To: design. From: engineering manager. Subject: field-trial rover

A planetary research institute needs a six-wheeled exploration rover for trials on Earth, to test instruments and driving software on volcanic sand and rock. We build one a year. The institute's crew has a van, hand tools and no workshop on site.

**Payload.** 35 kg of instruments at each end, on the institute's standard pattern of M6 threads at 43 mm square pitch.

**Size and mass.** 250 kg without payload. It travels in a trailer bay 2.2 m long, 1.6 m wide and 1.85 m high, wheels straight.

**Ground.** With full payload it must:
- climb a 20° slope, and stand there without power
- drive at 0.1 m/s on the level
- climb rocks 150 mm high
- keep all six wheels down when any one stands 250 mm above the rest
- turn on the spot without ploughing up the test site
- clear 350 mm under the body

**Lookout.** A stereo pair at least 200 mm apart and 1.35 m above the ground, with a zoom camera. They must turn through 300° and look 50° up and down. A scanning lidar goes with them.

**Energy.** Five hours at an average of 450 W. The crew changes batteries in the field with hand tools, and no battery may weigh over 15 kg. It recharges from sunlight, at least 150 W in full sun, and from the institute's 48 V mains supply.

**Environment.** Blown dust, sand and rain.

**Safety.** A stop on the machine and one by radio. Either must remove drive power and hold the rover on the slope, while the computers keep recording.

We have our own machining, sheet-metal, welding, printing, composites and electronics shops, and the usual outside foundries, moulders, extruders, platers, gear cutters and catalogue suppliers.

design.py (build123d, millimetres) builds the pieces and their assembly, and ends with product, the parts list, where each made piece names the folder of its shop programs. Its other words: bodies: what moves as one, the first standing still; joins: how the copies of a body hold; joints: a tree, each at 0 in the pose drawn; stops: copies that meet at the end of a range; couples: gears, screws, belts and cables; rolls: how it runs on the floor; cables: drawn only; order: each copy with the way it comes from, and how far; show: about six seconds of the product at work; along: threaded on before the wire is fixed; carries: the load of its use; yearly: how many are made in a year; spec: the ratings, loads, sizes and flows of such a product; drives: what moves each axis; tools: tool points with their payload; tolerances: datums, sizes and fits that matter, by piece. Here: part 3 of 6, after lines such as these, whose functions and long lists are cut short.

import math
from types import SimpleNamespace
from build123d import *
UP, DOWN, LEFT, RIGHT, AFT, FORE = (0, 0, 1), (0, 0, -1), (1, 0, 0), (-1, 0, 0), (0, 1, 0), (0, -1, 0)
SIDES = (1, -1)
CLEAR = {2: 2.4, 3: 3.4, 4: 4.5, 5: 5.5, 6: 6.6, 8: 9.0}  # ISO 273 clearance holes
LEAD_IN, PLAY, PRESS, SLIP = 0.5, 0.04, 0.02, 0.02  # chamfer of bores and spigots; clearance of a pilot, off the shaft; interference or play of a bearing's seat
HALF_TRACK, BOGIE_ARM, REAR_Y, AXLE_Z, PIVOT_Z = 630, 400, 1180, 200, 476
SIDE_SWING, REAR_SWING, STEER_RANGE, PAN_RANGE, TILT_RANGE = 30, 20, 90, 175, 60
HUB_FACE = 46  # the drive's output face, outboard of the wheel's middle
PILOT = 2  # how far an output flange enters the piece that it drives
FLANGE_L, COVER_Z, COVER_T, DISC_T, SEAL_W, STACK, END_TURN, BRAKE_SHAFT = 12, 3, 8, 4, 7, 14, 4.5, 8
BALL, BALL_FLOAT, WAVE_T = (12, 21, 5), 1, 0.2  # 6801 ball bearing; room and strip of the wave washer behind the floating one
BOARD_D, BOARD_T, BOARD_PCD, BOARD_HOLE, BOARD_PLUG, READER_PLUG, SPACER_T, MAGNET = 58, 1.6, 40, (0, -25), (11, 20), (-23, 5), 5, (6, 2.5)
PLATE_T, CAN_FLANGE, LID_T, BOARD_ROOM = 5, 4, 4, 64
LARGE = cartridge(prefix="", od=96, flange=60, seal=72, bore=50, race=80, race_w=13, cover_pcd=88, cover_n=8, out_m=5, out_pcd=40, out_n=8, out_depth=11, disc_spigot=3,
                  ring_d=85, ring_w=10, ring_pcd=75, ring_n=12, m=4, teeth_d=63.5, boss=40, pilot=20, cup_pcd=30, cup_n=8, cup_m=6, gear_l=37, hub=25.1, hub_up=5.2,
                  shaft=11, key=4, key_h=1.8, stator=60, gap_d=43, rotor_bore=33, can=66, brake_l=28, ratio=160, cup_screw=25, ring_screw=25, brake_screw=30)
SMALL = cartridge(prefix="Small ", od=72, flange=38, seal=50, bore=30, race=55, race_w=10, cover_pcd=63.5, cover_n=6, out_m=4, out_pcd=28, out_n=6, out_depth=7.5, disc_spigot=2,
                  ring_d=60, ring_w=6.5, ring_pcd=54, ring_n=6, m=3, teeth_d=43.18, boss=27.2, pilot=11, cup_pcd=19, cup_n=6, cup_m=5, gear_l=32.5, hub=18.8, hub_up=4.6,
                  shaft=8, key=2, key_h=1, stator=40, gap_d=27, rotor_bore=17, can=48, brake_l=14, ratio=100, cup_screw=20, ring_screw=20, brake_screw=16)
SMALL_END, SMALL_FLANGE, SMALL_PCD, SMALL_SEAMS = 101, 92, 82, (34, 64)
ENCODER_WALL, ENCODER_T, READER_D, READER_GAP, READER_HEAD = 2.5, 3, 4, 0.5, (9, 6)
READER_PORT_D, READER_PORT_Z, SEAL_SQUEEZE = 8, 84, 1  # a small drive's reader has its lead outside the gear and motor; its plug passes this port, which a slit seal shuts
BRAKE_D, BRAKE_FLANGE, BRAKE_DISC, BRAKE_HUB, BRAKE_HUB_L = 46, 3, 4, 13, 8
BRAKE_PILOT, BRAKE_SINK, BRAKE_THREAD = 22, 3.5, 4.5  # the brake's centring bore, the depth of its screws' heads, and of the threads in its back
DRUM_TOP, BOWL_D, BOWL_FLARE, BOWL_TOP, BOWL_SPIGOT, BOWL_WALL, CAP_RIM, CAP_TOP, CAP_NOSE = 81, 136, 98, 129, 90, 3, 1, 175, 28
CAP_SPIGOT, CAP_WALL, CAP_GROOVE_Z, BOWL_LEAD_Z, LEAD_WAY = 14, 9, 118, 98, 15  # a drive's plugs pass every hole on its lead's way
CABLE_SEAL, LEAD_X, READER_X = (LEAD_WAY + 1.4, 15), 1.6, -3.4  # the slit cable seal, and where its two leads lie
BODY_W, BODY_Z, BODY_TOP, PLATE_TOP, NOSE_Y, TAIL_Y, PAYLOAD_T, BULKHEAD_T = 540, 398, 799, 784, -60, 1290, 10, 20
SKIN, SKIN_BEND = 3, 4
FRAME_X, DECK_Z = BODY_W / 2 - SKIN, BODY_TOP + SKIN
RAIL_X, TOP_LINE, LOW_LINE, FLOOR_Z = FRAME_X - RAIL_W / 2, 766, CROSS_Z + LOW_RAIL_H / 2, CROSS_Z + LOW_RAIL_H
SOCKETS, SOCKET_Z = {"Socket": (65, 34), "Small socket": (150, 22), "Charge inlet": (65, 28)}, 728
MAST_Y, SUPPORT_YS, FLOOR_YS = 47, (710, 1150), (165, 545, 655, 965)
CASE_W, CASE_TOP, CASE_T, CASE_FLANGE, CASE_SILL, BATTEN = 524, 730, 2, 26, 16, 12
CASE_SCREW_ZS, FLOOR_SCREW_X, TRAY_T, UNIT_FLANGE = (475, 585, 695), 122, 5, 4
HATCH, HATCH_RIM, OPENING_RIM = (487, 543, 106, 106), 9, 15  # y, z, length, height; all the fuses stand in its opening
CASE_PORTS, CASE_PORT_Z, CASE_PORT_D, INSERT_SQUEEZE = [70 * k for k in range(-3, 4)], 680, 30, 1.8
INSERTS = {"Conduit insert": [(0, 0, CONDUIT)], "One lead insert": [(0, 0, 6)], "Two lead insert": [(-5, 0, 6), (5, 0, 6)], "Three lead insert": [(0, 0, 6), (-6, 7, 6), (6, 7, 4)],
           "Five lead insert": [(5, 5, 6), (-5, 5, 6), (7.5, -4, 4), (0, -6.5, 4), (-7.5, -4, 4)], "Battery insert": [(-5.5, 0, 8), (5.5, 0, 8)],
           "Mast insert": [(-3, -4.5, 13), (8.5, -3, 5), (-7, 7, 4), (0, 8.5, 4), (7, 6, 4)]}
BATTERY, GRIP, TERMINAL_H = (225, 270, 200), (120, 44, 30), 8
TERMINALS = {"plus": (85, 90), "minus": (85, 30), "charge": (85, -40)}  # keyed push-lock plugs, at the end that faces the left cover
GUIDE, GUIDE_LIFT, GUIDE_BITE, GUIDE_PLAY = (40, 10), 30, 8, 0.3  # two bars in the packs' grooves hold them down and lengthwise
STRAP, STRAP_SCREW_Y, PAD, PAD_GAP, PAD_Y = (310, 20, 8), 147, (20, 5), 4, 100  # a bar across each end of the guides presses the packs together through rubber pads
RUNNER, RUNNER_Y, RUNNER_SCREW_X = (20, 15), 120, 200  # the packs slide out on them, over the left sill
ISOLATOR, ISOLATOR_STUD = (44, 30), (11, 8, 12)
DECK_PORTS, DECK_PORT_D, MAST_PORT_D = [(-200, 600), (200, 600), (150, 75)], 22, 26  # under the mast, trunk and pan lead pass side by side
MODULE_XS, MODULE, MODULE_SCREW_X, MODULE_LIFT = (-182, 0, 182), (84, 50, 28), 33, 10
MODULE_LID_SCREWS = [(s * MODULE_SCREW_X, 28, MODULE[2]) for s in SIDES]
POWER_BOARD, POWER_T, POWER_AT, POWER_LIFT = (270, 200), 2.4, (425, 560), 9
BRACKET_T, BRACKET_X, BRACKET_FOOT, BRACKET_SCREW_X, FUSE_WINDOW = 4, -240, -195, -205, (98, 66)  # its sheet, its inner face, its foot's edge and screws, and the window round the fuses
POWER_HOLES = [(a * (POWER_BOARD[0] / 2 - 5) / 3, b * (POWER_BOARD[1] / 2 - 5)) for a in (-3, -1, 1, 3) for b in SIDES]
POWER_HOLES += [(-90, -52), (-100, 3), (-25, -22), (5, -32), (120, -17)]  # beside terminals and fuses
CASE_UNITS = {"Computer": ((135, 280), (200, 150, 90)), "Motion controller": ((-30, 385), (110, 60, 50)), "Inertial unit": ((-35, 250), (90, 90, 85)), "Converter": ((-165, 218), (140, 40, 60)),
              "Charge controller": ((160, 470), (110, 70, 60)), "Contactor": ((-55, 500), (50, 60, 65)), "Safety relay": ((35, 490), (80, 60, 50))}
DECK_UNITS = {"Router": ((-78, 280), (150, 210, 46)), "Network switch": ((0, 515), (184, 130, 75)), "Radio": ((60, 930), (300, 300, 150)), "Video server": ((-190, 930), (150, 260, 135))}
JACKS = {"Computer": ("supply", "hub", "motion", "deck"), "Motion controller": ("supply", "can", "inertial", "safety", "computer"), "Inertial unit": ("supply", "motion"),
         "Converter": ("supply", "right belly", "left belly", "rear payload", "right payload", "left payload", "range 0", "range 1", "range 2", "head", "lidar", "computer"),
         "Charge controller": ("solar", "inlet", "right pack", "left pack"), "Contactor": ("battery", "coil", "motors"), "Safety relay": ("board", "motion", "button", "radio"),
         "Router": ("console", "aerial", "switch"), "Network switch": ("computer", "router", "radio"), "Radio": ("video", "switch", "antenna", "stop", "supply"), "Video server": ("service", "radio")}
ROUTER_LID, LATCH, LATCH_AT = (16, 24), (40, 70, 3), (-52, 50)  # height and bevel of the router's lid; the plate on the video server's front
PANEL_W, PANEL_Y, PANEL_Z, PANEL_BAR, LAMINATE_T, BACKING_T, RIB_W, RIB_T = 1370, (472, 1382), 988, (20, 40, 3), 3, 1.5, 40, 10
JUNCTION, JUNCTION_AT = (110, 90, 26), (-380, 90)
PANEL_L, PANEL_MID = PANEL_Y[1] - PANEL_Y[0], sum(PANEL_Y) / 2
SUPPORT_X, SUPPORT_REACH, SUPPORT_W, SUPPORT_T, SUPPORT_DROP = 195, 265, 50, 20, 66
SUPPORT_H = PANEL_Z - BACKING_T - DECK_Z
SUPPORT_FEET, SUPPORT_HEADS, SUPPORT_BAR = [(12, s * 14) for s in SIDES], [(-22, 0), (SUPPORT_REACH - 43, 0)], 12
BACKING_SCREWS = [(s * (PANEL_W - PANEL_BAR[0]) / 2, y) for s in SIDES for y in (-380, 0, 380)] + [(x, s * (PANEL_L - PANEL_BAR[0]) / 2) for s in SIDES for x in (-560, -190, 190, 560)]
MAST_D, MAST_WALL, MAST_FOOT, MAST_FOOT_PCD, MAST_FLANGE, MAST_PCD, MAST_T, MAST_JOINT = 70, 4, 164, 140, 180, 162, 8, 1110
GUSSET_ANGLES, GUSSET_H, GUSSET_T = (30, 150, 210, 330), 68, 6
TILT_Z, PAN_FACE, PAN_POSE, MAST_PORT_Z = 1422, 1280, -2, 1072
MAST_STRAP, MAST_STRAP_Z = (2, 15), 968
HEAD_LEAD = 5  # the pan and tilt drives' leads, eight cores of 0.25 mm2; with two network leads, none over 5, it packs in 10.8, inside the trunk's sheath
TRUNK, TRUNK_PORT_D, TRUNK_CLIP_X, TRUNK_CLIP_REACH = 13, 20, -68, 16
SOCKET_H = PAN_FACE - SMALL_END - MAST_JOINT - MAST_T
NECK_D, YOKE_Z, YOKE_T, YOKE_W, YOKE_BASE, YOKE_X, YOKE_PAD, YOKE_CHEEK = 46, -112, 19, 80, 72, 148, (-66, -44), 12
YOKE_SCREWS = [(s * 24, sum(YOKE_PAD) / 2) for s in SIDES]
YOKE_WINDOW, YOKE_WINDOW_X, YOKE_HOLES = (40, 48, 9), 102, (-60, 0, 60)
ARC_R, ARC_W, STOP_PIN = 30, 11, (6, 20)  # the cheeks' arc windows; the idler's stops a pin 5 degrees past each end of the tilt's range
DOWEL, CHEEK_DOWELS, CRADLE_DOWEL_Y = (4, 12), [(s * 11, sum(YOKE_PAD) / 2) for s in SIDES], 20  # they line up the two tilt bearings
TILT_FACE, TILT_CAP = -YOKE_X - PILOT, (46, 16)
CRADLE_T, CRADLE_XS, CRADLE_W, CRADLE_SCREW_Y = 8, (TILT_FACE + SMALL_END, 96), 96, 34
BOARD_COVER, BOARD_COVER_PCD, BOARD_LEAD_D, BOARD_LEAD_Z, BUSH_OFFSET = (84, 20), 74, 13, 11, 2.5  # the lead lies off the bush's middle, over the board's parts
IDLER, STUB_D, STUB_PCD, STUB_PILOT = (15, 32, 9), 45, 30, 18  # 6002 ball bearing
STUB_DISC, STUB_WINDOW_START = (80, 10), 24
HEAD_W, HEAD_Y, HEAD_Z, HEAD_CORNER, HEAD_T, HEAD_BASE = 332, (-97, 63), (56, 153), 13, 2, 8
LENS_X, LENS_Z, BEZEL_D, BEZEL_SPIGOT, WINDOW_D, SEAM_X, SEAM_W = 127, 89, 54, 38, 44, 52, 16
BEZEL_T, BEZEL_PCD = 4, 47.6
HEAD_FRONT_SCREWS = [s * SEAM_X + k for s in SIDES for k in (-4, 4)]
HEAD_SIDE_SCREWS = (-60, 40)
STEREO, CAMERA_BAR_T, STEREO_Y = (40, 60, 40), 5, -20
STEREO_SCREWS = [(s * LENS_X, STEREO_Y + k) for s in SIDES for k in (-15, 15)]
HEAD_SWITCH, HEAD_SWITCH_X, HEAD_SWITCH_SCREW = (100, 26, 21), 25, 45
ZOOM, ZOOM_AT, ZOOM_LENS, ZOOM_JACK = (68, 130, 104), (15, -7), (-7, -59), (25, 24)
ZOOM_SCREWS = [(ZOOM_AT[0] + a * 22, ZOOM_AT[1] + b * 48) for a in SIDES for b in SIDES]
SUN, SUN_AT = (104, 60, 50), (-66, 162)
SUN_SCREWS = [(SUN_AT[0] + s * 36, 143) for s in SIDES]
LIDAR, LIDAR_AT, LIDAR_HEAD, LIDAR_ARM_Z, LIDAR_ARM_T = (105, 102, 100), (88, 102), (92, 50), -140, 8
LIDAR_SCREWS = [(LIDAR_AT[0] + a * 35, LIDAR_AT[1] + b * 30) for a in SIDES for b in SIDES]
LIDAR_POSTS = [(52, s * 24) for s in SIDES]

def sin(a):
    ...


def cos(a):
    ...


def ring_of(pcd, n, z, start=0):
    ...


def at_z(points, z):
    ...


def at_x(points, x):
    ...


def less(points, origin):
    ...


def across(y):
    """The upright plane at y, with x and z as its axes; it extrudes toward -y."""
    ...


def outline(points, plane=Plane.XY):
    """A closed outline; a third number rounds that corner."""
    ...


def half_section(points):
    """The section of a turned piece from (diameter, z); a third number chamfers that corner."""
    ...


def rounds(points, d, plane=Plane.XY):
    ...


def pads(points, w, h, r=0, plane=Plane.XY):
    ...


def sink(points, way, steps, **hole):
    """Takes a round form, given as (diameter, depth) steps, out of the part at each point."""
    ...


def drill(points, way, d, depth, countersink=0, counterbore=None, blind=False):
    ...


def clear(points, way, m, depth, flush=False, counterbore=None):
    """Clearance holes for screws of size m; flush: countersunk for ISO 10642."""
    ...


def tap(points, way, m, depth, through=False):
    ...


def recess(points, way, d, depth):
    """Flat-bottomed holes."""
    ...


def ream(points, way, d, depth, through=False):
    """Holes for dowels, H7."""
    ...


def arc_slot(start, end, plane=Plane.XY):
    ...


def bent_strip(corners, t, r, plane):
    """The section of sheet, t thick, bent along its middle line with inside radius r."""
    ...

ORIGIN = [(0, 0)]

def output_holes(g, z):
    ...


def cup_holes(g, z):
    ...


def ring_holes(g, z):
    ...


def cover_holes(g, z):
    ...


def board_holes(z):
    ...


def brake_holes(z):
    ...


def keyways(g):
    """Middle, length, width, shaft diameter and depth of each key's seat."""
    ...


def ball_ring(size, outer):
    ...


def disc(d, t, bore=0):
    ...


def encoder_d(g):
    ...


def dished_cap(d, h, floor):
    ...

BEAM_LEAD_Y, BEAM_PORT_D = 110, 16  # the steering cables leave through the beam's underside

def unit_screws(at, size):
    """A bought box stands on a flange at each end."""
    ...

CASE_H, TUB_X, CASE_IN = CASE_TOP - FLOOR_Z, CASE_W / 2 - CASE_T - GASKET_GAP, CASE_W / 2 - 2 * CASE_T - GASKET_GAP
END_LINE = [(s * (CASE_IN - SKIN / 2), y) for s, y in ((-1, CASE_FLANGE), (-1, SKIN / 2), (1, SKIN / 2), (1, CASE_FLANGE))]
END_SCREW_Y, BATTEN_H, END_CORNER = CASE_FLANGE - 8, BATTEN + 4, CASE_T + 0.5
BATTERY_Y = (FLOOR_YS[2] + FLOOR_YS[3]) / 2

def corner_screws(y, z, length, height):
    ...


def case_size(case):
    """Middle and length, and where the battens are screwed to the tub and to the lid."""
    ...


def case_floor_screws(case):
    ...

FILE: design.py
def make_case_end(corner=END_CORNER):
    with BuildPart() as wall:  # origin under its outer face; its flanges point to +y
        extrude(bent_strip(END_LINE, SKIN, SKIN_BEND, Plane.XY), CASE_H - CASE_T, dir=UP)
        if corner:  # the lower corners follow the tub's bends, so only a seam is left for the sealant
            x, top = CASE_IN + 0.02, CASE_H
            extrude(outline([(-x, 0, corner), (x, 0, corner), (x, top), (-x, top)], across(-1)), CASE_FLANGE + 2, dir=AFT, mode=Mode.INTERSECT)
        drill([(x, 0, CASE_PORT_Z - FLOOR_Z - CASE_T) for x in CASE_PORTS], AFT, CASE_PORT_D, SKIN)
        for s in SIDES:
            tap([(s * CASE_IN, END_SCREW_Y, z - FLOOR_Z - CASE_T) for z in CASE_SCREW_ZS], (-s, 0, 0), 3, SKIN, through=True)
    return wall.part


def grommet(d, bore, wall=SKIN, squeeze=0):
    t, neck = wall / 2, d + squeeze
    with BuildPart() as ring:
        revolve(half_section([(bore, -t - 2), (d - 1, -t - 2), (neck + 1.6, -t), (neck, -t), (neck, t), (neck + 5, t), (neck + 5, t + 2, 1), (bore, t + 2)]), Axis.Z)
    return ring.part


def port_insert(name):
    with BuildPart() as insert:  # the port squeezes it onto its cables
        add(grommet(CASE_PORT_D, 0, squeeze=INSERT_SQUEEZE))
        for x, y, d in INSERTS[name]:
            extrude(rounds([(x, y)], d), 2 * SKIN, both=True, mode=Mode.SUBTRACT)
    return insert.part


def make_conduit_insert():
    return port_insert("Conduit insert")


def make_one_lead_insert():
    return port_insert("One lead insert")


def make_two_lead_insert():
    return port_insert("Two lead insert")


def make_three_lead_insert():
    return port_insert("Three lead insert")


def make_five_lead_insert():
    return port_insert("Five lead insert")


def make_battery_insert():
    return port_insert("Battery insert")


def make_mast_insert():
    return port_insert("Mast insert")


def make_deck_grommet():
    return grommet(DECK_PORT_D, 16)


def make_mast_foot_grommet():
    return grommet(MAST_PORT_D, 20)


def make_beam_grommet():
    return grommet(BEAM_PORT_D, 6)


def make_mast_grommet():
    return grommet(TRUNK_PORT_D, TRUNK + 1, MAST_WALL + 1)


def make_head_grommet():
    return grommet(TRUNK_PORT_D, TRUNK + 1, HEAD_BASE)


def batten(case):
    _, length, side, top = case_size(case)
    with BuildPart() as bar:
        extrude(pads(ORIGIN, BATTEN, BATTEN_H, plane=across(0)), length / 2 - CASE_FLANGE - 1, both=True)
        tap([(BATTEN / 2, y, 0) for y in side], RIGHT, 3, BATTEN, through=True)
        tap([(0, y, BATTEN_H / 2) for y in top], DOWN, 3, 8)
    return bar.part


def make_front_batten():
    return batten("Front")


def make_rear_batten():
    return batten("Rear")


def lid_screws(case):
    return [(s * (CASE_IN - BATTEN / 2), y) for s in SIDES for y in case_size(case)[3]]


def case_lid(case):
    with BuildPart() as lid:
        extrude(pads(ORIGIN, CASE_W, case_size(case)[1], 2), CASE_T)
        clear(at_z(lid_screws(case), CASE_T), DOWN, 3, CASE_T)
    return lid.part


def make_front_lid():
    return case_lid("Front")


def make_rear_lid():
    return case_lid("Rear")


def make_hatch():
    with BuildPart() as hatch:
        extrude(pads(ORIGIN, *HATCH[2:], 6, Plane.YZ), -8)
        clear(at_x(corner_screws(0, 0, *HATCH[2:]), -8), LEFT, 3, 8, flush=True)
    return hatch.part


def on_power_board(x, y):
    return (POWER_AT[0] + x, POWER_AT[1] + y)


POWER_POSTS = [on_power_board(*p) for p in POWER_HOLES]
TRAY_Z, POWER_X = FLOOR_Z + CASE_T + TRAY_T, BRACKET_X + POWER_LIFT
BRACKET_LINE = [(BRACKET_X - BRACKET_T / 2, POWER_AT[1] + POWER_BOARD[1] / 2 + 4 - TRAY_Z), (BRACKET_X - BRACKET_T / 2, BRACKET_T / 2), (BRACKET_FOOT, BRACKET_T / 2)]

BRACKET_SCREWS = [(BRACKET_SCREW_X, POWER_AT[0] + y) for y in (-115, 0, 115)]


def make_board_bracket():
    o = (0, POWER_AT[0], TRAY_Z)
    with BuildPart() as bracket:  # it also keeps fingers in the hatch off the board's solder side
        extrude(bent_strip(BRACKET_LINE, BRACKET_T, SKIN_BEND, across(0)), POWER_BOARD[0] / 2 + 4, both=True)
        extrude(pads([(HATCH[0] - o[1], HATCH[1] - o[2])], *FUSE_WINDOW, 6, Plane.YZ.offset(BRACKET_X)), -BRACKET_T, mode=Mode.SUBTRACT)
        tap(less(at_x(POWER_POSTS, BRACKET_X), o), RIGHT, 3, BRACKET_T, through=True)
        clear(less(at_z(BRACKET_SCREWS, TRAY_Z + BRACKET_T), o), DOWN, 4, BRACKET_T)
    return bracket.part


def make_equipment_tray():
    mid, length, *_ = case_size("Front")
    with BuildPart() as tray:
        extrude(pads(ORIGIN, CASE_W - 38, length - 24, 8), TRAY_T)
        clear(at_z(case_floor_screws("Front"), TRAY_T), DOWN, 6, TRAY_T)
        tap([(x, y - mid, TRAY_T) for unit in CASE_UNITS.values() for x, y in unit_screws(*unit)], DOWN, 4, TRAY_T, through=True)
        tap([(x, y - mid, TRAY_T) for x, y in BRACKET_SCREWS], DOWN, 4, TRAY_T, through=True)
    return tray.part


def make_power_board():
    with BuildPart() as board:
        extrude(pads(ORIGIN, *POWER_BOARD), POWER_T)
        drill(at_z(POWER_HOLES, POWER_T), DOWN, 3.2, POWER_T)
    return board.part


def make_board_post():
    return disc(6, POWER_LIFT, 3.2)


GUIDE_Y, GUIDE_Z, GUIDE_END = BATTERY[1] / 2 - GUIDE_BITE, GUIDE_LIFT + GUIDE[1] / 2, BATTERY[0] + PAD_GAP  # its inner edge, its middle over the tub's floor, its ends


def make_battery_guide():
    (w, t), foot = GUIDE, FLOOR_YS[3] - BATTERY_Y - GUIDE_Y
    with BuildPart() as bar:  # origin in the middle of its inner edge
        extrude(outline([(6 - GUIDE_END, 0), (GUIDE_END - 6, 0), (GUIDE_END, 3), (GUIDE_END, w), (-GUIDE_END, w), (-GUIDE_END, 3)]), t / 2, both=True)
        clear([(s * FLOOR_SCREW_X, foot, t / 2) for s in SIDES], DOWN, 6, t)
        for s in SIDES:
            tap([(s * GUIDE_END, STRAP_SCREW_Y - GUIDE_Y, 0)], (-s, 0, 0), 5, 14)
    return bar.part


def make_guide_spacer():
    return disc(20, GUIDE_LIFT, CLEAR[6])


def make_battery_pad():
    with BuildPart() as pad:
        extrude(pads(ORIGIN, PAD[0], PAD[0], 2), PAD[1])
    return pad.part


def make_battery_strap():
    with BuildPart() as strap:
        extrude(pads(ORIGIN, *STRAP[:2], 3), STRAP[2])
        drill([(s * STRAP_SCREW_Y, 0, STRAP[2]) for s in SIDES], DOWN, CLEAR[5], STRAP[2])
    return strap.part


def make_battery_runner():
    with BuildPart() as bar:
        extrude(pads(ORIGIN, CASE_W - 24, RUNNER[0]), RUNNER[1])
        tap([(s * RUNNER_SCREW_X, 0, 0) for s in SIDES], UP, 4, RUNNER[1], through=True)
    return bar.part


def make_battery():
    (w, l, h), (wide, high, deep) = BATTERY, GRIP
    with BuildPart() as battery:
        extrude(pads([(0, h / 2)], l, h, 8, Plane.YZ), w / 2, both=True)
        extrude(pads([(s * l / 2, GUIDE_Z - RUNNER[1]) for s in SIDES], 2 * (GUIDE_BITE + GUIDE_PLAY), GUIDE[1] + 2 * GUIDE_PLAY, plane=Plane.YZ), w, both=True, mode=Mode.SUBTRACT)  # the guides' grooves
        extrude(rounds(TERMINALS.values(), 16, Plane.XY.offset(h)), TERMINAL_H)
        for s in SIDES:  # a sunk handle in each side: the fingers hook behind its lip
            extrude(pads([(0, h - 60)], wide, high, 12, Plane.YZ.offset(s * w / 2)), -s * deep, mode=Mode.SUBTRACT)
            extrude(pads([(0, h - 50)], wide, high + 20, 12, Plane.YZ.offset(s * (w / 2 - 8))), s * (8 - deep), mode=Mode.SUBTRACT)
    return battery.part


def make_isolator():
    (d, length), (x, stud, stud_l), back = ISOLATOR, ISOLATOR_STUD, -SKIN - ISOLATOR[1]
    with BuildPart() as switch:  # z = 0 is the wall's outer face
        revolve(half_section([(0, back), (d, back, 2), (d, back + length), (CASE_PORT_D - 0.2, -SKIN), (CASE_PORT_D - 0.2, 9, 1), (12, 9), (12, 0), (0, 0)]), Axis.Z)
        extrude(rounds([(s * x, 0) for s in SIDES], stud, Plane.XY.offset(back)), -stud_l)
    return switch.part


def make_isolator_nut():
    return socket_nut(CASE_PORT_D + 8)


def make_isolator_key():
    with BuildPart() as flag:
        extrude(rounds(ORIGIN, 11.9), 16)
        extrude(pads(ORIGIN, 8, 38, 3, Plane.XY.offset(12)), 16)
    return flag.part


UNITS, PLUG_OUT = {**CASE_UNITS, **DECK_UNITS}, 8


def unit_sockets(name):
    """Across and up for each socket, in rows of six at most."""
    (w, _, h), count = UNITS[name][1], len(JACKS[name])
    columns, rows = min(count, 6), math.ceil(count / 6)
    return {jack: ((k % 6 - (columns - 1) / 2) * min(w / columns, 40), h * (k // 6 + 1) / (rows + 1) - 2) for k, jack in enumerate(JACKS[name])}


def unit_box(name, fins=0, bevel=2, corner=4):
    """A bought box on two flanges, with its sockets on the front."""
    w, l, h = UNITS[name][1]
    with BuildPart() as box:
        extrude(pads(ORIGIN, w, l, corner), h)
        chamfer(box.edges().group_by(Axis.Z)[-1], bevel)
        extrude(pads(ORIGIN, w, l + 40, 4), UNIT_FLANGE)
        if fins:
            extrude(pads([((k - (fins - 1) / 2) * (w - 24) / fins, 0) for k in range(fins)], 5, l, plane=Plane.XY.offset(h)), -8, mode=Mode.SUBTRACT)
        extrude(rounds(unit_sockets(name).values(), 12, across(-l / 2)), PLUG_OUT)
        clear(at_z(unit_screws((0, 0), (w, l)), UNIT_FLANGE), DOWN, 4, UNIT_FLANGE)
    return box.part


def make_computer():
    return unit_box("Computer", 14)


def make_motion_controller():
    return unit_box("Motion controller", 8)


def make_inertial_unit():
    return unit_box("Inertial unit")


def make_charge_controller():
    return unit_box("Charge controller", 7)


def make_converter():
    return unit_box("Converter", 8)


def make_contactor():
    return unit_box("Contactor")


def make_safety_relay():
    return unit_box("Safety relay")


def router_sockets():
    return [(y, 14) for y, _ in unit_sockets("Router").values()]


def make_router():
    (w, l, h), (high, bevel) = UNITS["Router"][1], ROUTER_LID
    with BuildPart() as box:  # its sockets are on the right side
        extrude(pads(ORIGIN, w - 6, l - 6, 7), h - high - 6)
        extrude(pads(ORIGIN, w, l, 10, Plane.XY.offset(h - high - 6)), 6)
        loft([pads(ORIGIN, w, l, 10, Plane.XY.offset(h - high)), pads(ORIGIN, w - 2 * bevel, l - 2 * bevel, 10, Plane.XY.offset(h))])
        extrude(pads(ORIGIN, w - 6, l + 40, 4), UNIT_FLANGE)
        extrude(rounds(router_sockets(), 16, Plane.YZ.offset(3 - w / 2)), -3 - 2 * PLUG_OUT)
        clear(at_z(unit_screws((0, 0), (w, l)), UNIT_FLANGE), DOWN, 4, UNIT_FLANGE)
    return box.part


def make_network_switch():
    return unit_box("Network switch", bevel=9, corner=12)


def make_radio():
    return unit_box("Radio", 16)


def make_video_server():
    return unit_box("Video server", 8)


def make_server_latch():
    w, h, t = LATCH
    with BuildPart() as latch:
        extrude(pads(ORIGIN, w, h, 3), t)
        extrude(pads(ORIGIN, w - 14, h - 14, 3, Plane.XY.offset(t)), -1, mode=Mode.SUBTRACT)
        extrude(rounds([(0, 8)], 14), t + 3)
    return latch.part


def make_range_sensor():
    w, l, h = MODULE
    with BuildPart() as sensor:  # origin under its two screws
        extrude(pads([(0, l / 2 - 12)], w, l, 3), h)
        chamfer(sensor.edges().group_by(Axis.Z)[-1], 1.5)
        extrude(pads([(0, h / 2)], 48, 12, 2, across(-12)), -2, mode=Mode.SUBTRACT)  # its window
        extrude(rounds([(w / 2 - 14, h / 2)], 12, across(l - 12)), -8)
        seam = Plane.XY.offset(h - 6)
        extrude(pads([(0, l / 2 - 12)], w, l, 3, seam) - pads([(0, l / 2 - 12)], w - 1, l - 1, 2.5, seam), 0.8, mode=Mode.SUBTRACT)  # under its lid
        clear([(s * MODULE_SCREW_X, 0, h) for s in SIDES], DOWN, 4, h)
        tap(MODULE_LID_SCREWS, DOWN, 4, 13)
    return sensor.part


def make_sensor_post():
    return disc(9, MODULE_LIFT, CLEAR[4])


def make_whip_antenna():
    with BuildPart() as whip:
        revolve(half_section([(0, -12), (6, -12), (6, 0), (14, 0), (14, 30, 2), (0, 30)]), Axis.Z)
        with Locations(Pos(0, 0, 22) * Rot(0, 90, 0)):
            Cone(4.5, 2, 130, align=(Align.CENTER, Align.CENTER, Align.MIN))
    return whip.part


def make_belly_camera():
    with BuildPart() as camera:
        extrude(pads(ORIGIN, 40, 40, 4), -26)
        extrude(rounds(ORIGIN, 22), -38)
        extrude(rounds(ORIGIN, 6), 12)  # its stud
    return camera.part


def socket(d):
    with BuildPart() as shell:  # circular panel socket with its dust cap; flange on z = 0
        revolve(half_section([(0, -PAYLOAD_T - 8), (d - 8.2, -PAYLOAD_T - 8), (d - 8.2, 0), (d - 5, 0), (d - 5, 8), (d - 3, 8), (d - 3, 18, 1.5), (d / 3, 18), (d / 3, 16), (0, 16)]), Axis.Z)
        extrude(pads(ORIGIN, d, d, d / 4), 3)
    return shell.part


def socket_nut(d):
    with BuildPart() as nut:
        with BuildSketch():
            RegularPolygon(d / 2 + 0.5, 6)
            Circle((d - 8.2) / 2, mode=Mode.SUBTRACT)
        extrude(amount=4)
    return nut.part


def make_socket():
    return socket(SOCKETS["Socket"][1])


def make_small_socket():
    return socket(SOCKETS["Small socket"][1])


def make_charge_inlet():
    return socket(SOCKETS["Charge inlet"][1])


def make_charge_inlet_nut():
    return socket_nut(SOCKETS["Charge inlet"][1])


def make_socket_nut():
    return socket_nut(SOCKETS["Socket"][1])


def make_small_socket_nut():
    return socket_nut(SOCKETS["Small socket"][1])


def make_stop_base():
    with BuildPart() as base:
        extrude(pads(ORIGIN, 72, 72, 5), 34)
        extrude(pads(ORIGIN, 66, 66, 3, Plane.XY.offset(4)), 30, mode=Mode.SUBTRACT)
        clear([(s * 26, 26, 4) for s in SIDES], DOWN, 4, 4)
        drill([(0, 0, 4)], DOWN, 10, 4)
    return base.part


def make_stop_lid():
    with BuildPart() as lid:
        extrude(pads(ORIGIN, 72, 72, 5), 32)
        chamfer(lid.edges().group_by(Axis.Z)[-1], 2)
        extrude(pads(ORIGIN, 66, 66, 3), 29, mode=Mode.SUBTRACT)
        extrude(pads(ORIGIN, 30, 40, plane=Plane.XY.offset(29)), -40)  # the contact block
    return lid.part


def make_stop_button():
    with BuildPart() as button:
        revolve(half_section([(0, 0), (28, 0), (28, 10), (18, 14), (18, 32), (42, 35), (42, 44, 3), (0, 46)]), Axis.Z)
    return button.part


# ---------------------------------------------------------------- solar panel
def make_panel_support():
    t, h, x, tab = SUPPORT_T, SUPPORT_H, SUPPORT_REACH, -40
    foot, knee, under = 62, h - SUPPORT_DROP, h - SUPPORT_BAR
    with BuildPart() as support:  # origin at the inner edge of its foot
        extrude(outline([(0, 0), (foot, 0), (x, knee), (x, h), (tab, h), (tab, under), (0, under, 9)], across(0)), SUPPORT_W / 2, both=True)
        extrude(outline([(t + 4, 26, 9), (foot - 4, 26, 12), (x - t - 4, knee + 14, 12), (x - t - 4, under, 9), (t + 4, under, 9)], across(0)), SUPPORT_W, both=True, mode=Mode.SUBTRACT)
        tap(at_z(SUPPORT_FEET, 0), UP, 6, 14)
        clear(at_z(SUPPORT_HEADS, h), DOWN, 6, SUPPORT_BAR)
        drill(at_z(SUPPORT_HEADS[1:], knee - 29), UP, 8, 36)  # the key reaches the outer screw through the brace
    return support.part


def panel_bar(length, screws):
    w, h, t = PANEL_BAR
    with BuildPart() as bar:  # mitred; its outer face lies at -y
        extrude(outline([(-length / 2, -w / 2), (length / 2, -w / 2), (length / 2 - w, w / 2), (w - length / 2, w / 2)]), h)
        extrude(pads([(0, h / 2)], w - 2 * t, h - 2 * t, plane=Plane.YZ), length, both=True, mode=Mode.SUBTRACT)
        tap([(x, 0, 0) for x in screws], UP, 3, t, through=True)
    return bar.part


def make_panel_long_bar():
    return panel_bar(PANEL_W, [x for x, y in BACKING_SCREWS if y > 400])


def make_panel_short_bar():
    return panel_bar(PANEL_L, [y for x, y in BACKING_SCREWS if x > 600])


RIB_SCREW_XS = [s * (SUPPORT_X + x) for x, _ in SUPPORT_HEADS for s in SIDES]


def make_panel_rib():
    with BuildPart() as rib:
        extrude(pads(ORIGIN, PANEL_W - 2 * PANEL_BAR[0], RIB_W), RIB_T)
        tap([(x, 0, RIB_T) for x in RIB_SCREW_XS], DOWN, 6, RIB_T, through=True)
    return rib.part


def make_panel_backing():
    ribs, border = [y - PANEL_MID for y in SUPPORT_YS], 100
    edges = [border - PANEL_L / 2, ribs[0] - 45, ribs[0] + 45, ribs[1] - 45, ribs[1] + 45, PANEL_L / 2 - border]
    with BuildPart() as sheet:
        extrude(pads(ORIGIN, PANEL_W - 6, PANEL_L - 6, 3), -BACKING_T)
        for y0, y1 in zip(edges[::2], edges[1::2]):
            extrude(pads([(s * 305, (y0 + y1) / 2) for s in SIDES], 540, y1 - y0, 12), -BACKING_T, mode=Mode.SUBTRACT)
        clear(at_z(BACKING_SCREWS, 0), DOWN, 3, BACKING_T)
        clear([(x, y, 0) for y in ribs for x in RIB_SCREW_XS], DOWN, 6, BACKING_T)
    return sheet.part


def make_solar_laminate():
    w, l = PANEL_W - 8, PANEL_L - 8
    with BuildPart() as laminate:
        extrude(pads(ORIGIN, w, l), LAMINATE_T)
        top = Plane.XY.offset(LAMINATE_T)
        extrude(pads([((k - 4.5) * (w - 30) / 9, 0) for k in range(10)], 6, l - 24, plane=top), -0.8, mode=Mode.SUBTRACT)  # between the cells
        extrude(pads([(0, (k - 3) * (l - 30) / 6) for k in range(7)], w - 24, 6, plane=top), -0.8, mode=Mode.SUBTRACT)
        extrude(pads([JUNCTION_AT], *JUNCTION[:2], 6), -JUNCTION[2])  # junction box
    return laminate.part


# ---------------------------------------------------------------- mast
MAST_L = MAST_JOINT - DECK_Z - 2 * MAST_T


def flange_holes(z):
    return ring_of(MAST_PCD, 8, z)


def make_mast_foot():
    with BuildPart() as foot:
        extrude(rounds(ORIGIN, MAST_FOOT), MAST_T)
        extrude(rounds(ORIGIN, 40), MAST_T, mode=Mode.SUBTRACT)
        clear(ring_of(MAST_FOOT_PCD, 6, MAST_T), DOWN, 8, MAST_T, flush=True)
    return foot.part


def make_mast_flange():
    with BuildPart() as flange:
        extrude(rounds(ORIGIN, MAST_FLANGE), MAST_T)
        extrude(rounds(ORIGIN, 40), MAST_T, mode=Mode.SUBTRACT)
        clear(flange_holes(MAST_T), DOWN, 6, MAST_T)
    return flange.part


def make_mast_tube():
    with BuildPart() as tube:
        extrude(rounds(ORIGIN, MAST_D), MAST_L)
        extrude(rounds(ORIGIN, MAST_D - 2 * MAST_WALL), MAST_L, mode=Mode.SUBTRACT)
        drill([(-MAST_D / 2, 0, MAST_PORT_Z - DECK_Z - MAST_T)], LEFT, TRUNK_PORT_D, 2 * MAST_WALL)  # the head's cable
    return tube.part


def make_mast_strap():
    return disc(MAST_D + 2 * MAST_STRAP[0], MAST_STRAP[1], MAST_D)


def gusset(reach, height):
    with BuildPart() as rib:
        extrude(outline([(0, 0), (reach, 0), (reach, 4), (4, height), (0, height)], across(0)), GUSSET_T / 2, both=True)
    return rib.part


def make_foot_gusset():
    return gusset((MAST_FOOT - MAST_D) / 2 - 2, GUSSET_H)


def make_flange_gusset():
    return gusset((MAST_FLANGE - MAST_D) / 2 - 2, GUSSET_H)


def make_socket_gusset():
    return gusset((MAST_FLANGE - SMALL_FLANGE) / 2 - 2, SOCKET_H - 2)


def make_pan_socket():
    with BuildPart() as tube:
        revolve(half_section([(BOARD_ROOM, 0), (SMALL_FLANGE, 0), (SMALL_FLANGE, SOCKET_H, LEAD_IN), (BOARD_ROOM, SOCKET_H, LEAD_IN)]), Axis.Z)
        tap(ring_of(SMALL_PCD, 4, SOCKET_H, 45), DOWN, 4, 11)
    return tube.part


# ---------------------------------------------------------------- head
NECK_H, TRUNK_CLIP_AT = TILT_Z + YOKE_Z - PAN_FACE, (TRUNK_CLIP_X, YOKE_W / 2, YOKE_Z + YOKE_T / 2)


def make_pan_neck():
    with BuildPart() as neck:
        revolve(half_section([(0, 0), (SMALL.flange, 0), (SMALL.flange, -PILOT, LEAD_IN), (NECK_D, -PILOT, LEAD_IN), (NECK_D, NECK_H), (SMALL.flange - PLAY, NECK_H), (SMALL.flange - PLAY, NECK_H + PILOT, LEAD_IN), (0, NECK_H + PILOT)]), Axis.Z)
        clear(output_holes(SMALL, NECK_H + PILOT), DOWN, SMALL.out_m, NECK_H + PILOT)
    return neck.part


def make_yoke():
    top, inner = YOKE_Z + YOKE_T, YOKE_X - 14
    half = [(YOKE_BASE, YOKE_Z), (YOKE_X, YOKE_PAD[0]), (YOKE_X, YOKE_PAD[1]), (inner, YOKE_PAD[1]), (inner, YOKE_PAD[0] + 11, 9), (YOKE_BASE - 4, top, 12)]
    with BuildPart() as yoke:
        extrude(outline(half + [(-p[0], *p[1:]) for p in half[::-1]], across(0)), YOKE_W / 2, both=True)
        extrude(pads([(s * YOKE_WINDOW_X, 0) for s in SIDES], *YOKE_WINDOW), YOKE_Z, mode=Mode.SUBTRACT)
        sink([(0, 0, YOKE_Z)], UP, [(SMALL.flange + 1, 0), (SMALL.flange, LEAD_IN), (SMALL.flange, PILOT), (0, PILOT)], seat=True)
        clear(output_holes(SMALL, YOKE_Z + PILOT), UP, SMALL.out_m, YOKE_T - PILOT)
        tap(at_z(LIDAR_POSTS, YOKE_Z), UP, 6, YOKE_T, through=True)
        for s in SIDES:
            tap(at_x(YOKE_SCREWS, s * YOKE_X), (-s, 0, 0), 6, 11)
            ream(at_x(CHEEK_DOWELS, s * YOKE_X), (-s, 0, 0), DOWEL[0], DOWEL[1] / 2 + 1)
        tap([(x, -YOKE_W / 2, YOKE_Z + YOKE_T / 2) for x in YOKE_HOLES], AFT, 4, 8)
        tap([TRUNK_CLIP_AT], FORE, 5, 9)
    return yoke.part


def yoke_cheek():
    """Origin on the tilt axis, in the inner face; +z points outward, +y up."""
    extrude(outline([(-YOKE_W / 2, YOKE_PAD[0], 4), (YOKE_W / 2, YOKE_PAD[0], 4), (YOKE_W / 2, 0), (-YOKE_W / 2, 0)]), YOKE_CHEEK)
    extrude(rounds(ORIGIN, YOKE_W), YOKE_CHEEK)
    extrude(arc_slot(90 - TILT_RANGE, 90 + TILT_RANGE), YOKE_CHEEK, mode=Mode.SUBTRACT)
    clear(at_z(YOKE_SCREWS, YOKE_CHEEK), DOWN, 6, YOKE_CHEEK, flush=True)
    ream(at_z(CHEEK_DOWELS, 0), UP, DOWEL[0] + SLIP, DOWEL[1] / 2 + 1)  # the dowels are pressed into the yoke, and the cheek slips over them


def make_drive_cheek():
    with BuildPart() as cheek:
        yoke_cheek()
        sink([(0, 0, 0)], UP, [(SMALL.flange + 1, 0), (SMALL.flange, LEAD_IN), (SMALL.flange, PILOT), (0, PILOT)], seat=True)
        clear(output_holes(SMALL, YOKE_CHEEK), DOWN, SMALL.out_m, YOKE_CHEEK - PILOT)
        tap([(0, 0, YOKE_CHEEK)], DOWN, 6, YOKE_CHEEK - PILOT, through=True)
    return cheek.part


def make_idler_cheek():
    with BuildPart() as cheek:
        yoke_cheek()
        sink([(0, 0, 0)], UP, [(IDLER[1] + 1, 0), (IDLER[1] + SLIP, LEAD_IN), (IDLER[1] + SLIP, IDLER[2] + 1), (0, IDLER[2] + 1)], seat=True)  # the outer ring floats in it
    return cheek.part


def make_tilt_cap():
    with BuildPart() as cap:
        revolve(dished_cap(*TILT_CAP, 6), Axis.Z)
        clear([(0, 0, TILT_CAP[1])], DOWN, 6, 6, flush=True)
    return cap.part


STUB_L = YOKE_X - CRADLE_XS[1] - CRADLE_T


def make_idler_stub():
    (d, t), face, seat, pilot = STUB_DISC, STUB_L - 2, IDLER[0] + PRESS / 2, STUB_PILOT - PLAY
    with BuildPart() as stub:
        revolve(half_section([(0, -3), (pilot, -3, LEAD_IN), (pilot, 0), (STUB_D, 0, LEAD_IN), (STUB_D, face - t), (d, face - t, 1), (d, face, 1), (IDLER[0] + 4, face), (IDLER[0] + 4, STUB_L), (seat, STUB_L),
                              (seat, STUB_L + IDLER[2], LEAD_IN), (0, STUB_L + IDLER[2])]), Axis.Z)
        for s in SIDES:
            extrude(arc_slot(90 + s * STUB_WINDOW_START, 90 + s * TILT_RANGE, Plane.XY.offset(face - t)), t, dir=UP, mode=Mode.SUBTRACT)
        tap(ring_of(STUB_PCD, 4, 0, 45), UP, 5, 10)
        ream([(0, ARC_R, face)], DOWN, STOP_PIN[0], t, through=True)
    return stub.part


def dowel(d, length, fit):
    with BuildPart() as pin:
        revolve(half_section([(0, 0), (d + fit, 0, 0.4), (d + fit, length, 0.4), (0, length)]), Axis.Z)
    return pin.part


def make_stop_pin():
    return dowel(*STOP_PIN, -SLIP)


def make_dowel():
    return dowel(*DOWEL, PRESS / 2)  # m6


def make_idler_outer_ring():
    return ball_ring(IDLER, True)


def make_idler_inner_ring():
    return ball_ring(IDLER, False)


def cradle_side(pilot):
    """The top edge is milled, and the pilot bore set out from it."""
    w = CRADLE_W / 2
    extrude(outline([(-w, -w, 30), (w, -w, 30), (w, HEAD_Z[0]), (-w, HEAD_Z[0])]), CRADLE_T)
    extrude(rounds(ORIGIN, pilot), CRADLE_T, mode=Mode.SUBTRACT)
    tap([(s * CRADLE_SCREW_Y, HEAD_Z[0], CRADLE_T / 2) for s in SIDES], FORE, 4, 9)
    ream([(s * CRADLE_DOWEL_Y, HEAD_Z[0], CRADLE_T / 2) for s in SIDES], FORE, DOWEL[0], DOWEL[1] / 2 + 1)


def make_drive_cradle():
    with BuildPart() as side:
        cradle_side(BOARD_ROOM)
        tap(ring_of(SMALL_PCD, 4, CRADLE_T, 45), DOWN, 4, CRADLE_T, through=True)
        tap(board_cover_holes(CRADLE_T), DOWN, 3, CRADLE_T, through=True)
    return side.part


def board_cover_holes(z):
    return ring_of(BOARD_COVER_PCD, 3, z, 90)


def make_board_cover():
    (d, h), room = BOARD_COVER, BOARD_ROOM
    with BuildPart() as cover:
        revolve(half_section([(room, 0), (d, 0), (d, h, LEAD_IN), (0, h), (0, h - 1.5), (room, h - 1.5)]), Axis.Z)
        clear(board_cover_holes(h), DOWN, 3, h, flush=True)
        drill([(d / 2, 0, BOARD_LEAD_Z)], RIGHT, BOARD_LEAD_D, (d - room) / 2 + 1.5)  # the drive's lead and its plugs
    return cover.part


def make_lead_bush():
    od, length = BOARD_LEAD_D + INSERT_SQUEEZE, 12
    with BuildPart() as bush:  # the cover's hole squeezes it onto the lead
        revolve(half_section([(0, 0), (od, 0, 1.2), (od, length), (0, length)]), Axis.Z)
        extrude(rounds([(BUSH_OFFSET, 0)], HEAD_LEAD), length, mode=Mode.SUBTRACT)
    return bush.part


def make_idler_cradle():
    with BuildPart() as side:
        cradle_side(STUB_PILOT)
        clear(ring_of(STUB_PCD, 4, CRADLE_T, 45), DOWN, 5, CRADLE_T)
    return side.part


def head_plan(inset, r=0):
    w, front, back, c = HEAD_W / 2 - inset, HEAD_Y[0] + inset, HEAD_Y[1] - inset, HEAD_CORNER - inset * (2 - math.sqrt(2))
    bend = (r,) * bool(r)
    return [(-w, back), (-w, front + c, *bend), (c - w, front, *bend), (w - c, front, *bend), (w, front + c, *bend), (w, back)]


CRADLE_SCREWS = [(x + CRADLE_T / 2, s * CRADLE_SCREW_Y) for x in CRADLE_XS for s in SIDES]
CRADLE_DOWELS = [(x + CRADLE_T / 2, s * CRADLE_DOWEL_Y) for x in CRADLE_XS for s in SIDES]
HEAD_SWITCH_SCREWS = [(HEAD_SWITCH_X + s * HEAD_SWITCH_SCREW, STEREO_Y) for s in SIDES]
HEAD_PORT = (-95, 42)
WALL_LINE = [(x, HEAD_Y[1] if y > 0 else y) for x, y in head_plan(HEAD_T / 2)]
WALL_H = HEAD_Z[1] - HEAD_Z[0] - HEAD_T


def corner_screw(s, inset, z):
    """The middle of a front corner's facet, and the way in."""
    way = Vector(-s, 1, 0).normalized()
    return [tuple(Vector(s * (HEAD_W - HEAD_CORNER) / 2, HEAD_Y[0] + HEAD_CORNER / 2, z) + way * inset)], tuple(way)


def bezel_screws(z):
    return ring_of(BEZEL_PCD, 3, z, 90)


def make_head_base():
    with BuildPart() as base:
        extrude(outline(head_plan(HEAD_T + 0.1, 3)), HEAD_BASE)
        clear(at_z(CRADLE_SCREWS + ZOOM_SCREWS + STEREO_SCREWS, HEAD_BASE), DOWN, 4, HEAD_BASE)
        drill(at_z([HEAD_PORT], HEAD_BASE), DOWN, TRUNK_PORT_D, HEAD_BASE)
        drill(at_z([ZOOM_JACK], HEAD_BASE), DOWN, 16, HEAD_BASE)
        ream(at_z(CRADLE_DOWELS, HEAD_BASE), DOWN, DOWEL[0], HEAD_BASE, through=True)
        tap([(x, HEAD_Y[0] + HEAD_T + 0.1, HEAD_BASE / 2) for x in HEAD_FRONT_SCREWS], AFT, 3, 8)
        for s in SIDES:
            tap([(s * (HEAD_W / 2 - HEAD_T - 0.1), y, HEAD_BASE / 2) for y in HEAD_SIDE_SCREWS], (-s, 0, 0), 3, 8)
            tap(*corner_screw(s, HEAD_T + 0.1, HEAD_BASE / 2), 3, 8)
    return base.part


def make_camera_bar():
    with BuildPart() as bar:
        extrude(pads(ORIGIN, 2 * LENS_X + STEREO[0], 44, 4), CAMERA_BAR_T)
        clear(less(at_z(STEREO_SCREWS, CAMERA_BAR_T), (0, STEREO_Y, 0)), DOWN, 4, CAMERA_BAR_T)
        tap(less(at_z(HEAD_SWITCH_SCREWS, CAMERA_BAR_T), (0, STEREO_Y, 0)), DOWN, 3, CAMERA_BAR_T, through=True)
        extrude(rounds([(x, y - STEREO_Y) for x, y in CRADLE_SCREWS if y < 0], 9), CAMERA_BAR_T, mode=Mode.SUBTRACT)
    return bar.part


def make_head_wall():
    with BuildPart() as wall:
        extrude(bent_strip(WALL_LINE, HEAD_T, HEAD_T, Plane.XY), WALL_H, dir=UP)
        extrude(rounds([(s * LENS_X, LENS_Z - HEAD_Z[0]) for s in SIDES], BEZEL_SPIGOT, across(HEAD_Y[0])), -HEAD_T, mode=Mode.SUBTRACT)
        clear([(x, HEAD_Y[0], HEAD_BASE / 2) for x in HEAD_FRONT_SCREWS], AFT, 3, HEAD_T)
        for s in SIDES:
            clear([(s * HEAD_W / 2, y, HEAD_BASE / 2) for y in HEAD_SIDE_SCREWS], (-s, 0, 0), 3, HEAD_T)
            clear(*corner_screw(s, 0, HEAD_BASE / 2), 3, HEAD_T)
            tap([(s * LENS_X + x, HEAD_Y[0], LENS_Z - HEAD_Z[0] + z) for x, z, _ in bezel_screws(0)], AFT, 2, HEAD_T, through=True)
    return wall.part


def make_head_roof():
    with BuildPart() as roof:
        extrude(outline(head_plan(0, 2 * HEAD_T)), HEAD_T)
    return roof.part


def make_head_back():
    with BuildPart() as back:
        extrude(pads([(0, WALL_H / 2)], HEAD_W - 2 * HEAD_T, WALL_H, plane=across(0)), HEAD_T)
        clear([(x, 0, z - HEAD_Z[0]) for x, z in SUN_SCREWS], FORE, 4, HEAD_T)
        drill([(SUN_AT[0], 0, SUN_SCREWS[0][1] - HEAD_Z[0])], FORE, 8, HEAD_T)
    return back.part


def make_seam_strip():
    h = HEAD_Z[1] - HEAD_Z[0]
    with BuildPart() as strip:
        extrude(pads([(0, h / 2)], SEAM_W, h, 1, across(0)), HEAD_T)
        clear([(k, 0, HEAD_BASE / 2) for k in (-4, 4)], FORE, 3, HEAD_T)
    return strip.part


def make_lens_bezel():
    with BuildPart() as bezel:
        revolve(half_section([(BEZEL_SPIGOT - 4, -6), (BEZEL_SPIGOT - 0.1, -6, LEAD_IN), (BEZEL_SPIGOT - 0.1, 0), (BEZEL_D, 0), (BEZEL_D, BEZEL_T, 1), (WINDOW_D - 1.9, BEZEL_T, LEAD_IN), (WINDOW_D - 1.9, 1), (BEZEL_SPIGOT - 4, 1)]), Axis.Z)
        clear(bezel_screws(BEZEL_T), DOWN, 2, BEZEL_T)
    return bezel.part


def make_window():
    return disc(WINDOW_D - 2, 3)


def make_stereo_camera():
    w, l, h = STEREO
    with BuildPart() as camera:
        extrude(pads(ORIGIN, w, l, 3), h)
        extrude(rounds([(0, h / 2)], 32, across(-l / 2)), 36)
        tap([(0, k, 0) for k in (-15, 15)], UP, 4, 9)
    return camera.part


def head_jacks():
    return [((k - 2) * 16, HEAD_SWITCH[2] / 2) for k in range(5)]


def make_head_switch():
    w, l, h = HEAD_SWITCH
    with BuildPart() as switch:
        extrude(pads(ORIGIN, w, l, 3), h)
        extrude(rounds(head_jacks(), 10, across(l / 2)), -PLUG_OUT)
        clear([(s * HEAD_SWITCH_SCREW, 0, h) for s in SIDES], DOWN, 3, h)
    return switch.part

def make_zoom_camera():
    w, l, h = ZOOM
    with BuildPart() as camera:  # hangs from z = 0
        extrude(pads([(0, -h / 2)], w, h, 6, across(l / 2)), l)
        extrude(rounds([ZOOM_LENS], 52, across(-l / 2)), 12)
        extrude(rounds([ZOOM_LENS], 44, across(-l / 2 - 12)), -5, mode=Mode.SUBTRACT)
        extrude(rounds([ZOOM_LENS], 24, across(-l / 2 - 7)), -4, mode=Mode.SUBTRACT)
        recess([(a * (w / 2 - 7), -l / 2, b * (h / 2 - 9) - h / 2) for a in SIDES for b in SIDES], AFT, 6, 1.5)  # the sunk screws of its front
        extrude(rounds([(ZOOM_JACK[0] - ZOOM_AT[0], ZOOM_JACK[1] - ZOOM_AT[1])], 12), HEAD_BASE)  # its socket
        tap(less(at_z(ZOOM_SCREWS, 0), (*ZOOM_AT, 0)), DOWN, 4, 9)
    return camera.part


def make_sun_sensor():
    w, l, h = SUN
    with BuildPart() as sensor:
        extrude(pads([(0, l / 2)], w, l, 4), h / 2, both=True)
        chamfer(sensor.edges().group_by(Axis.Z)[-1], 2)
        extrude(rounds([(0, l / 2)], 20, Plane.XY.offset(h / 2)), -2, mode=Mode.SUBTRACT)
        tap([(x - SUN_AT[0], 0, z - SUN_AT[1]) for x, z in SUN_SCREWS], AFT, 4, 9)
    return sensor.part


def make_lidar_arm():
    with BuildPart() as arm:
        extrude(outline([(40, -36, 8), (66, -36, 8), (76, 56, 20), (136, 56, 8), (136, 146, 8), (40, 146, 8)]), LIDAR_ARM_T)
        clear(at_z(LIDAR_POSTS, LIDAR_ARM_T), DOWN, 6, LIDAR_ARM_T)
        clear(at_z(LIDAR_SCREWS, LIDAR_ARM_T), DOWN, 5, LIDAR_ARM_T)
    return arm.part


def make_lidar_post():
    return disc(14, YOKE_Z - LIDAR_ARM_Z - LIDAR_ARM_T, CLEAR[6])


def make_lidar_body():
    w, l, h = LIDAR
    with BuildPart() as lidar:  # hangs from z = 0, its scanning head toward +x
        extrude(outline([(-l / 2, 0, 4), (-l / 2, -h, 44), (l / 2, -h, 44), (l / 2, 0, 4)], Plane.YZ), w / 2, both=True)
        tap(less(at_z(LIDAR_SCREWS, 0), (*LIDAR_AT, 0)), DOWN, 5, 10)
    return lidar.part


def make_lidar_hood():
    d, h = LIDAR_HEAD
    with BuildPart() as hood:
        revolve(half_section([(0, 0), (d - 30, 0), (d - 18, h - 14), (d - 12, h - 14), (d - 12, h, 4), (0, h)]), Axis.Z)
    return hood.part


# ---------------------------------------------------------------- screws and nuts
def make_screw(kind, m, length):
    key = {2: 1.5, 3: 2.5, 4: 3, 5: 4, 6: 5, 8: 6}[m] if kind == "Cap" else {3: 2, 4: 2.5, 5: 3, 6: 4, 8: 5}[m]
    head = {"Cap": {2: 3.8, 3: 5.5, 4: 7, 5: 8.5, 6: 10, 8: 13}, "Button": {3: 5.7, 4: 7.6, 5: 9.5, 6: 10.5, 8: 14}, "Countersunk": {m: 2.24 * m}}[kind][m]
    top = {"Cap": m, "Button": 0.55 * m, "Countersunk": 0}[kind]
    crown = {"Cap": [(m, 0), (head, 0), (head, top, 0.1 * m)], "Button": [(m, 0), (head, 0), (head, 0.15 * top), (0.85 * head, 0.6 * top), (0.5 * head, top)], "Countersunk": [(m, -0.62 * m), (head, 0)]}[kind]
    with BuildPart() as screw:
        revolve(half_section([(0, -length), (m, -length, 0.1 * m), *crown, (0, top)]), Axis.Z)
        with BuildSketch(Plane.XY.offset(top)):
            RegularPolygon(key / 2, 6, major_radius=False)
        extrude(amount=-0.4 * m, mode=Mode.SUBTRACT)
    return screw.part


def make_lock_nut():
    with BuildPart() as nut:
        with BuildSketch():
            RegularPolygon(5, 6, major_radius=False)
        extrude(amount=5)
        extrude(rounds(ORIGIN, 9.4), 7)
        extrude(rounds(ORIGIN, 6), 7, mode=Mode.SUBTRACT)
    return nut.part


# ---------------------------------------------------------------- where each copy goes, and in which order
PLACES, BODIES, JOINS, JOINTS, COUPLES, DRIVES, STOPS, WHEELS, MOTORS = {}, {"frame": []}, [], [], [], [], [], [], []
HERE = Location()


def point(at, p=(0, 0, 0)):
    return [round(v, 2) for v in (at * Pos(*p)).position]


def heading(at, way):
    return [round(v, 4) for v in (at * Pos(*way)).position - at.position]


def facing(p, z, x=None):
    return Plane(p, x_dir=x, z_dir=z).location


def opposite(way):
    return tuple(-v for v in way)


def copy(name, at, body):
    PLACES.setdefault(name, []).append(at)
    label = f"{name}-{len(PLACES[name])}"
    BODIES.setdefault(body, []).append(label)
    return label


class Bench(list):
    """The steps that build one group. Places and ways are given in its frame; its pieces ride on its body unless another is named."""

    def __init__(self, body, at=HERE):
        self.body, self.at = body, at

    def step(self, copies, way, travel):
        self.append({"put": copies, "from": heading(self.at, way), "travel": travel} if self else {"put": copies})
        return copies

    def put(self, name, at=HERE, way=UP, travel=150, body=None):
        return self.step([copy(name, self.at * at, body or self.body)], way, travel)[0]

    def several(self, name, places, way=UP, travel=150):
        return self.step([copy(name, self.at * at, self.body) for at in places], way, travel)

    def unit(self, parts, at, way, travel=150):
        """The parts of one bought unit, each with its body."""
        return self.step([copy(name, self.at * at, body) for name, body in parts], way, travel)

    def screws(self, kind, m, length, points, way, at=HERE, body=None):
        copies = [copy(f"{kind} screw M{m}x{length}", self.at * at * facing(p, opposite(way)), body or self.body) for p in points]
        return self.step(copies, heading(at, opposite(way)), length + 2)

    def sidelong(self, *ways, travel=0):
        """The copies of the last step come in from the side, each its own way, before they go home."""
        last = self.pop()
        home = [round(v * (travel or last["travel"]), 2) for v in last["from"]]
        self.extend({"put": [c], "path": [home, [round(200 * v, 2) for v in way]]} for c, way in zip(last["put"], ways))

    def group(self, name, bench, way=UP, travel=150):
        self.append({"group": name, "steps": list(bench)})
        self.append({"put": ["@" + name], "from": heading(self.at, way), "travel": travel} if len(self) > 1 else {"put": ["@" + name]})


def hinge(name, on, moves, at, axis, swing=None):
    JOINTS.append({"name": name, "type": "hinge", "on": on, "moves": moves, "at": at, "axis": axis, **({"range": list(swing)} if swing else {})})


def lift(z):
    return Pos(0, 0, z)


def named(g, name):
    return g.prefix + name.lower() if g.prefix else name


def build_drive(g, joint, at, fixed, out, housing, axis, rating, twist=0, bowl=False, ratio_sign=-1):
    """One cartridge, from the output inward. Gives its steps."""
    bench, rotor, spun = Bench(fixed, at), joint + " rotor", Rot(0, 0, twist)
    case = bench.put(housing)
    bench.unit([(named(g, "Roller outer ring"), fixed), (named(g, "Roller inner ring"), out)], lift(FLANGE_L), DOWN, 30)
    cover = Bench(fixed, at)
    JOINS.append([cover.put(named(g, "Seal cover")), cover.put(named(g, "Lip seal"), lift(FLANGE_L - SEAL_W - 1)), "press"])
    bench.group(joint + " cover", cover, DOWN, 20)
    bench.screws("Cap", 3, 12, cover_holes(g, COVER_Z + 3.3), UP)
    flange = Bench(out, at * spun)
    JOINS.append([flange.put(named(g, "Output flange")), flange.put(named(g, "Seal sleeve"), travel=30), "press"])
    bench.group(joint + " flange", flange, DOWN, 40)
    clamp = bench.put(named(g, "Clamp disc"), spun, body=out)
    if bowl or g is SMALL:  # steering, pan and tilt read their angle at the output
        a = 90 if bowl else 0
        outward = (cos(a), sin(a), 0)
        JOINS.append([clamp, bench.put(named(g, "Encoder ring"), lift(g.race_top + 0.4), body=out), "glue"])
        JOINS.append([case, bench.put(named(g, "Encoder reader"), facing(ring_of(encoder_d(g) + 2 * READER_GAP, 1, g.reader_z, a)[0], outward), outward), "glue"])
    cup = bench.put(named(g, "Flexspline"), spun * lift(g.ring_z), body=out)
    bench.put(named(g, "Cup washer"), spun * lift(g.cup_z + g.boss_t), body=out)
    # by friction of 0.15, eight M6 at 14 kN hold 250 N m, six M5 at 10 kN hold 85 N m
    bench.screws("Cap", g.cup_m, g.cup_screw, cup_holes(g, g.cup_z + g.boss_t + 2), DOWN, spun, out)
    bench.put(named(g, "Circular spline"), lift(g.ring_z))

    motor, balls = Bench(rotor, at), [("Ball outer ring", fixed), ("Ball inner ring", rotor)]
    shaft = motor.put(named(g, "Rotor shaft"))
    magnets = motor.put(named(g, "Magnet rotor"), lift(g.rotor_z))
    JOINS.append([shaft, magnets, "glue"])
    low, high = motor.unit(balls, lift(g.ball_z), DOWN), motor.unit(balls, lift(g.roof_z), UP)
    if g is LARGE:
        motor.put("Hub spacer", lift(g.hub_z), DOWN, 30)
    for z, length, width, d, depth in keyways(g):
        motor.put(f"Key {width}x{length}", Pos(0, d / 2 - depth, z), AFT, 60)
    plate = motor.put(named(g, "Bearing plate"), way=DOWN, body=fixed)
    can = Bench(fixed, at)
    shell = can.put(named(g, "Motor can"))
    can.put("Wave washer", lift(g.roof_z + BALL[2]), DOWN)
    stator = can.put(named(g, "Stator"), lift(g.stack_z), DOWN)
    # only the inner rings are pressed; the lower outer ring is bonded in its seat, the upper one floats behind the wave washer
    JOINS.extend([[shell, stator, "glue"], [shaft, low[1], "press"], [shaft, high[1], "press"], [plate, low[0], "glue"]])
    motor.group(joint + " stator", can)
    wave = motor.put(named(g, "Wave generator"), lift(g.ring_z), DOWN)
    motor.put("End washer", lift(g.ring_z - 1), DOWN)
    motor.screws("Cap", 3, 6, [(0, 0, g.ring_z - 1)], UP)
    bench.group(joint + " motor", motor)

    top, dish = g.can_z + CAN_FLANGE, None
    if bowl:
        sealed = Bench(fixed, at)
        dish = sealed.put("Steering bowl")
        sealed.put("Bowl seal", lift(DRUM_TOP - 5), DOWN, 30)
        JOINS.append([dish, sealed.put("Cable seal", facing((0, BOWL_D / 2 + 1 - CABLE_SEAL[1], BOWL_LEAD_Z), AFT, LEFT), AFT, 30), "press"])
        bench.group(joint + " bowl", sealed)
    bench.screws("Cap", g.m, g.ring_screw + 5 * bowl, ring_holes(g, top + 3 * bowl), DOWN)
    bench.step([copy(named(g, "Brake body"), at * lift(g.top_z), fixed), copy(named(g, "Brake disc"), at * lift(g.top_z + BRAKE_FLANGE), rotor)], UP, 60)
    bench.screws("Cap", 3, g.brake_screw, brake_holes(g.tail_z - BRAKE_SINK), DOWN)  # steel on steel; the board has screws of its own
    JOINS.append([shaft, bench.put("Encoder magnet", lift(g.tail_z), body=rotor), "glue"])
    if g is SMALL:
        JOINS.append([case, bench.put("Reader seal", facing(((g.ring_d + 1) / 2, 0, READER_PORT_Z), LEFT), LEFT, 20), "press"])
    bench.several("Board spacer", [Pos(*p) for p in board_holes(g.tail_z)], travel=20)
    bench.put("Driver board", lift(g.board_z))
    bench.screws("Button", 3, 10, board_holes(g.board_z + BOARD_T), DOWN)

    hinge(rotor, fixed, rotor, point(at), axis)
    MOTORS.append((g, fixed, at))
    COUPLES.append({"follows": rotor, "drive": joint, "ratio": ratio_sign * g.ratio, "between": [wave, cup], "unit": True})
    DRIVES.append({"joint": joint, "by": [stator, magnets], **rating, "brake": True})
    return bench


# 0.7 N m x 160 x 65 % is 73 N m, so the gear's 67 N m holds, and the driver limits the peak to its 176, for 3 s; 0.17 N m x 100 x 70 % is 12 N m
WHEEL_RATING, STEER_RATING, HEAD_RATING = dict(rated=67, peak=176, speed=32), dict(rated=67, peak=176, speed=15), dict(rated=11, peak=33, speed=20)
TURNED_ROUND = {1: HERE, -1: Rot(0, 0, 180)}
HAND = {1: "left", -1: "right"}


def wheel_frame(s, y):
    return Pos(s * HALF_TRACK, y, AXLE_Z) * TURNED_ROUND[s]


DRIVE_IN_LEG = facing((HUB_FACE, 0, 0), RIGHT, FORE)
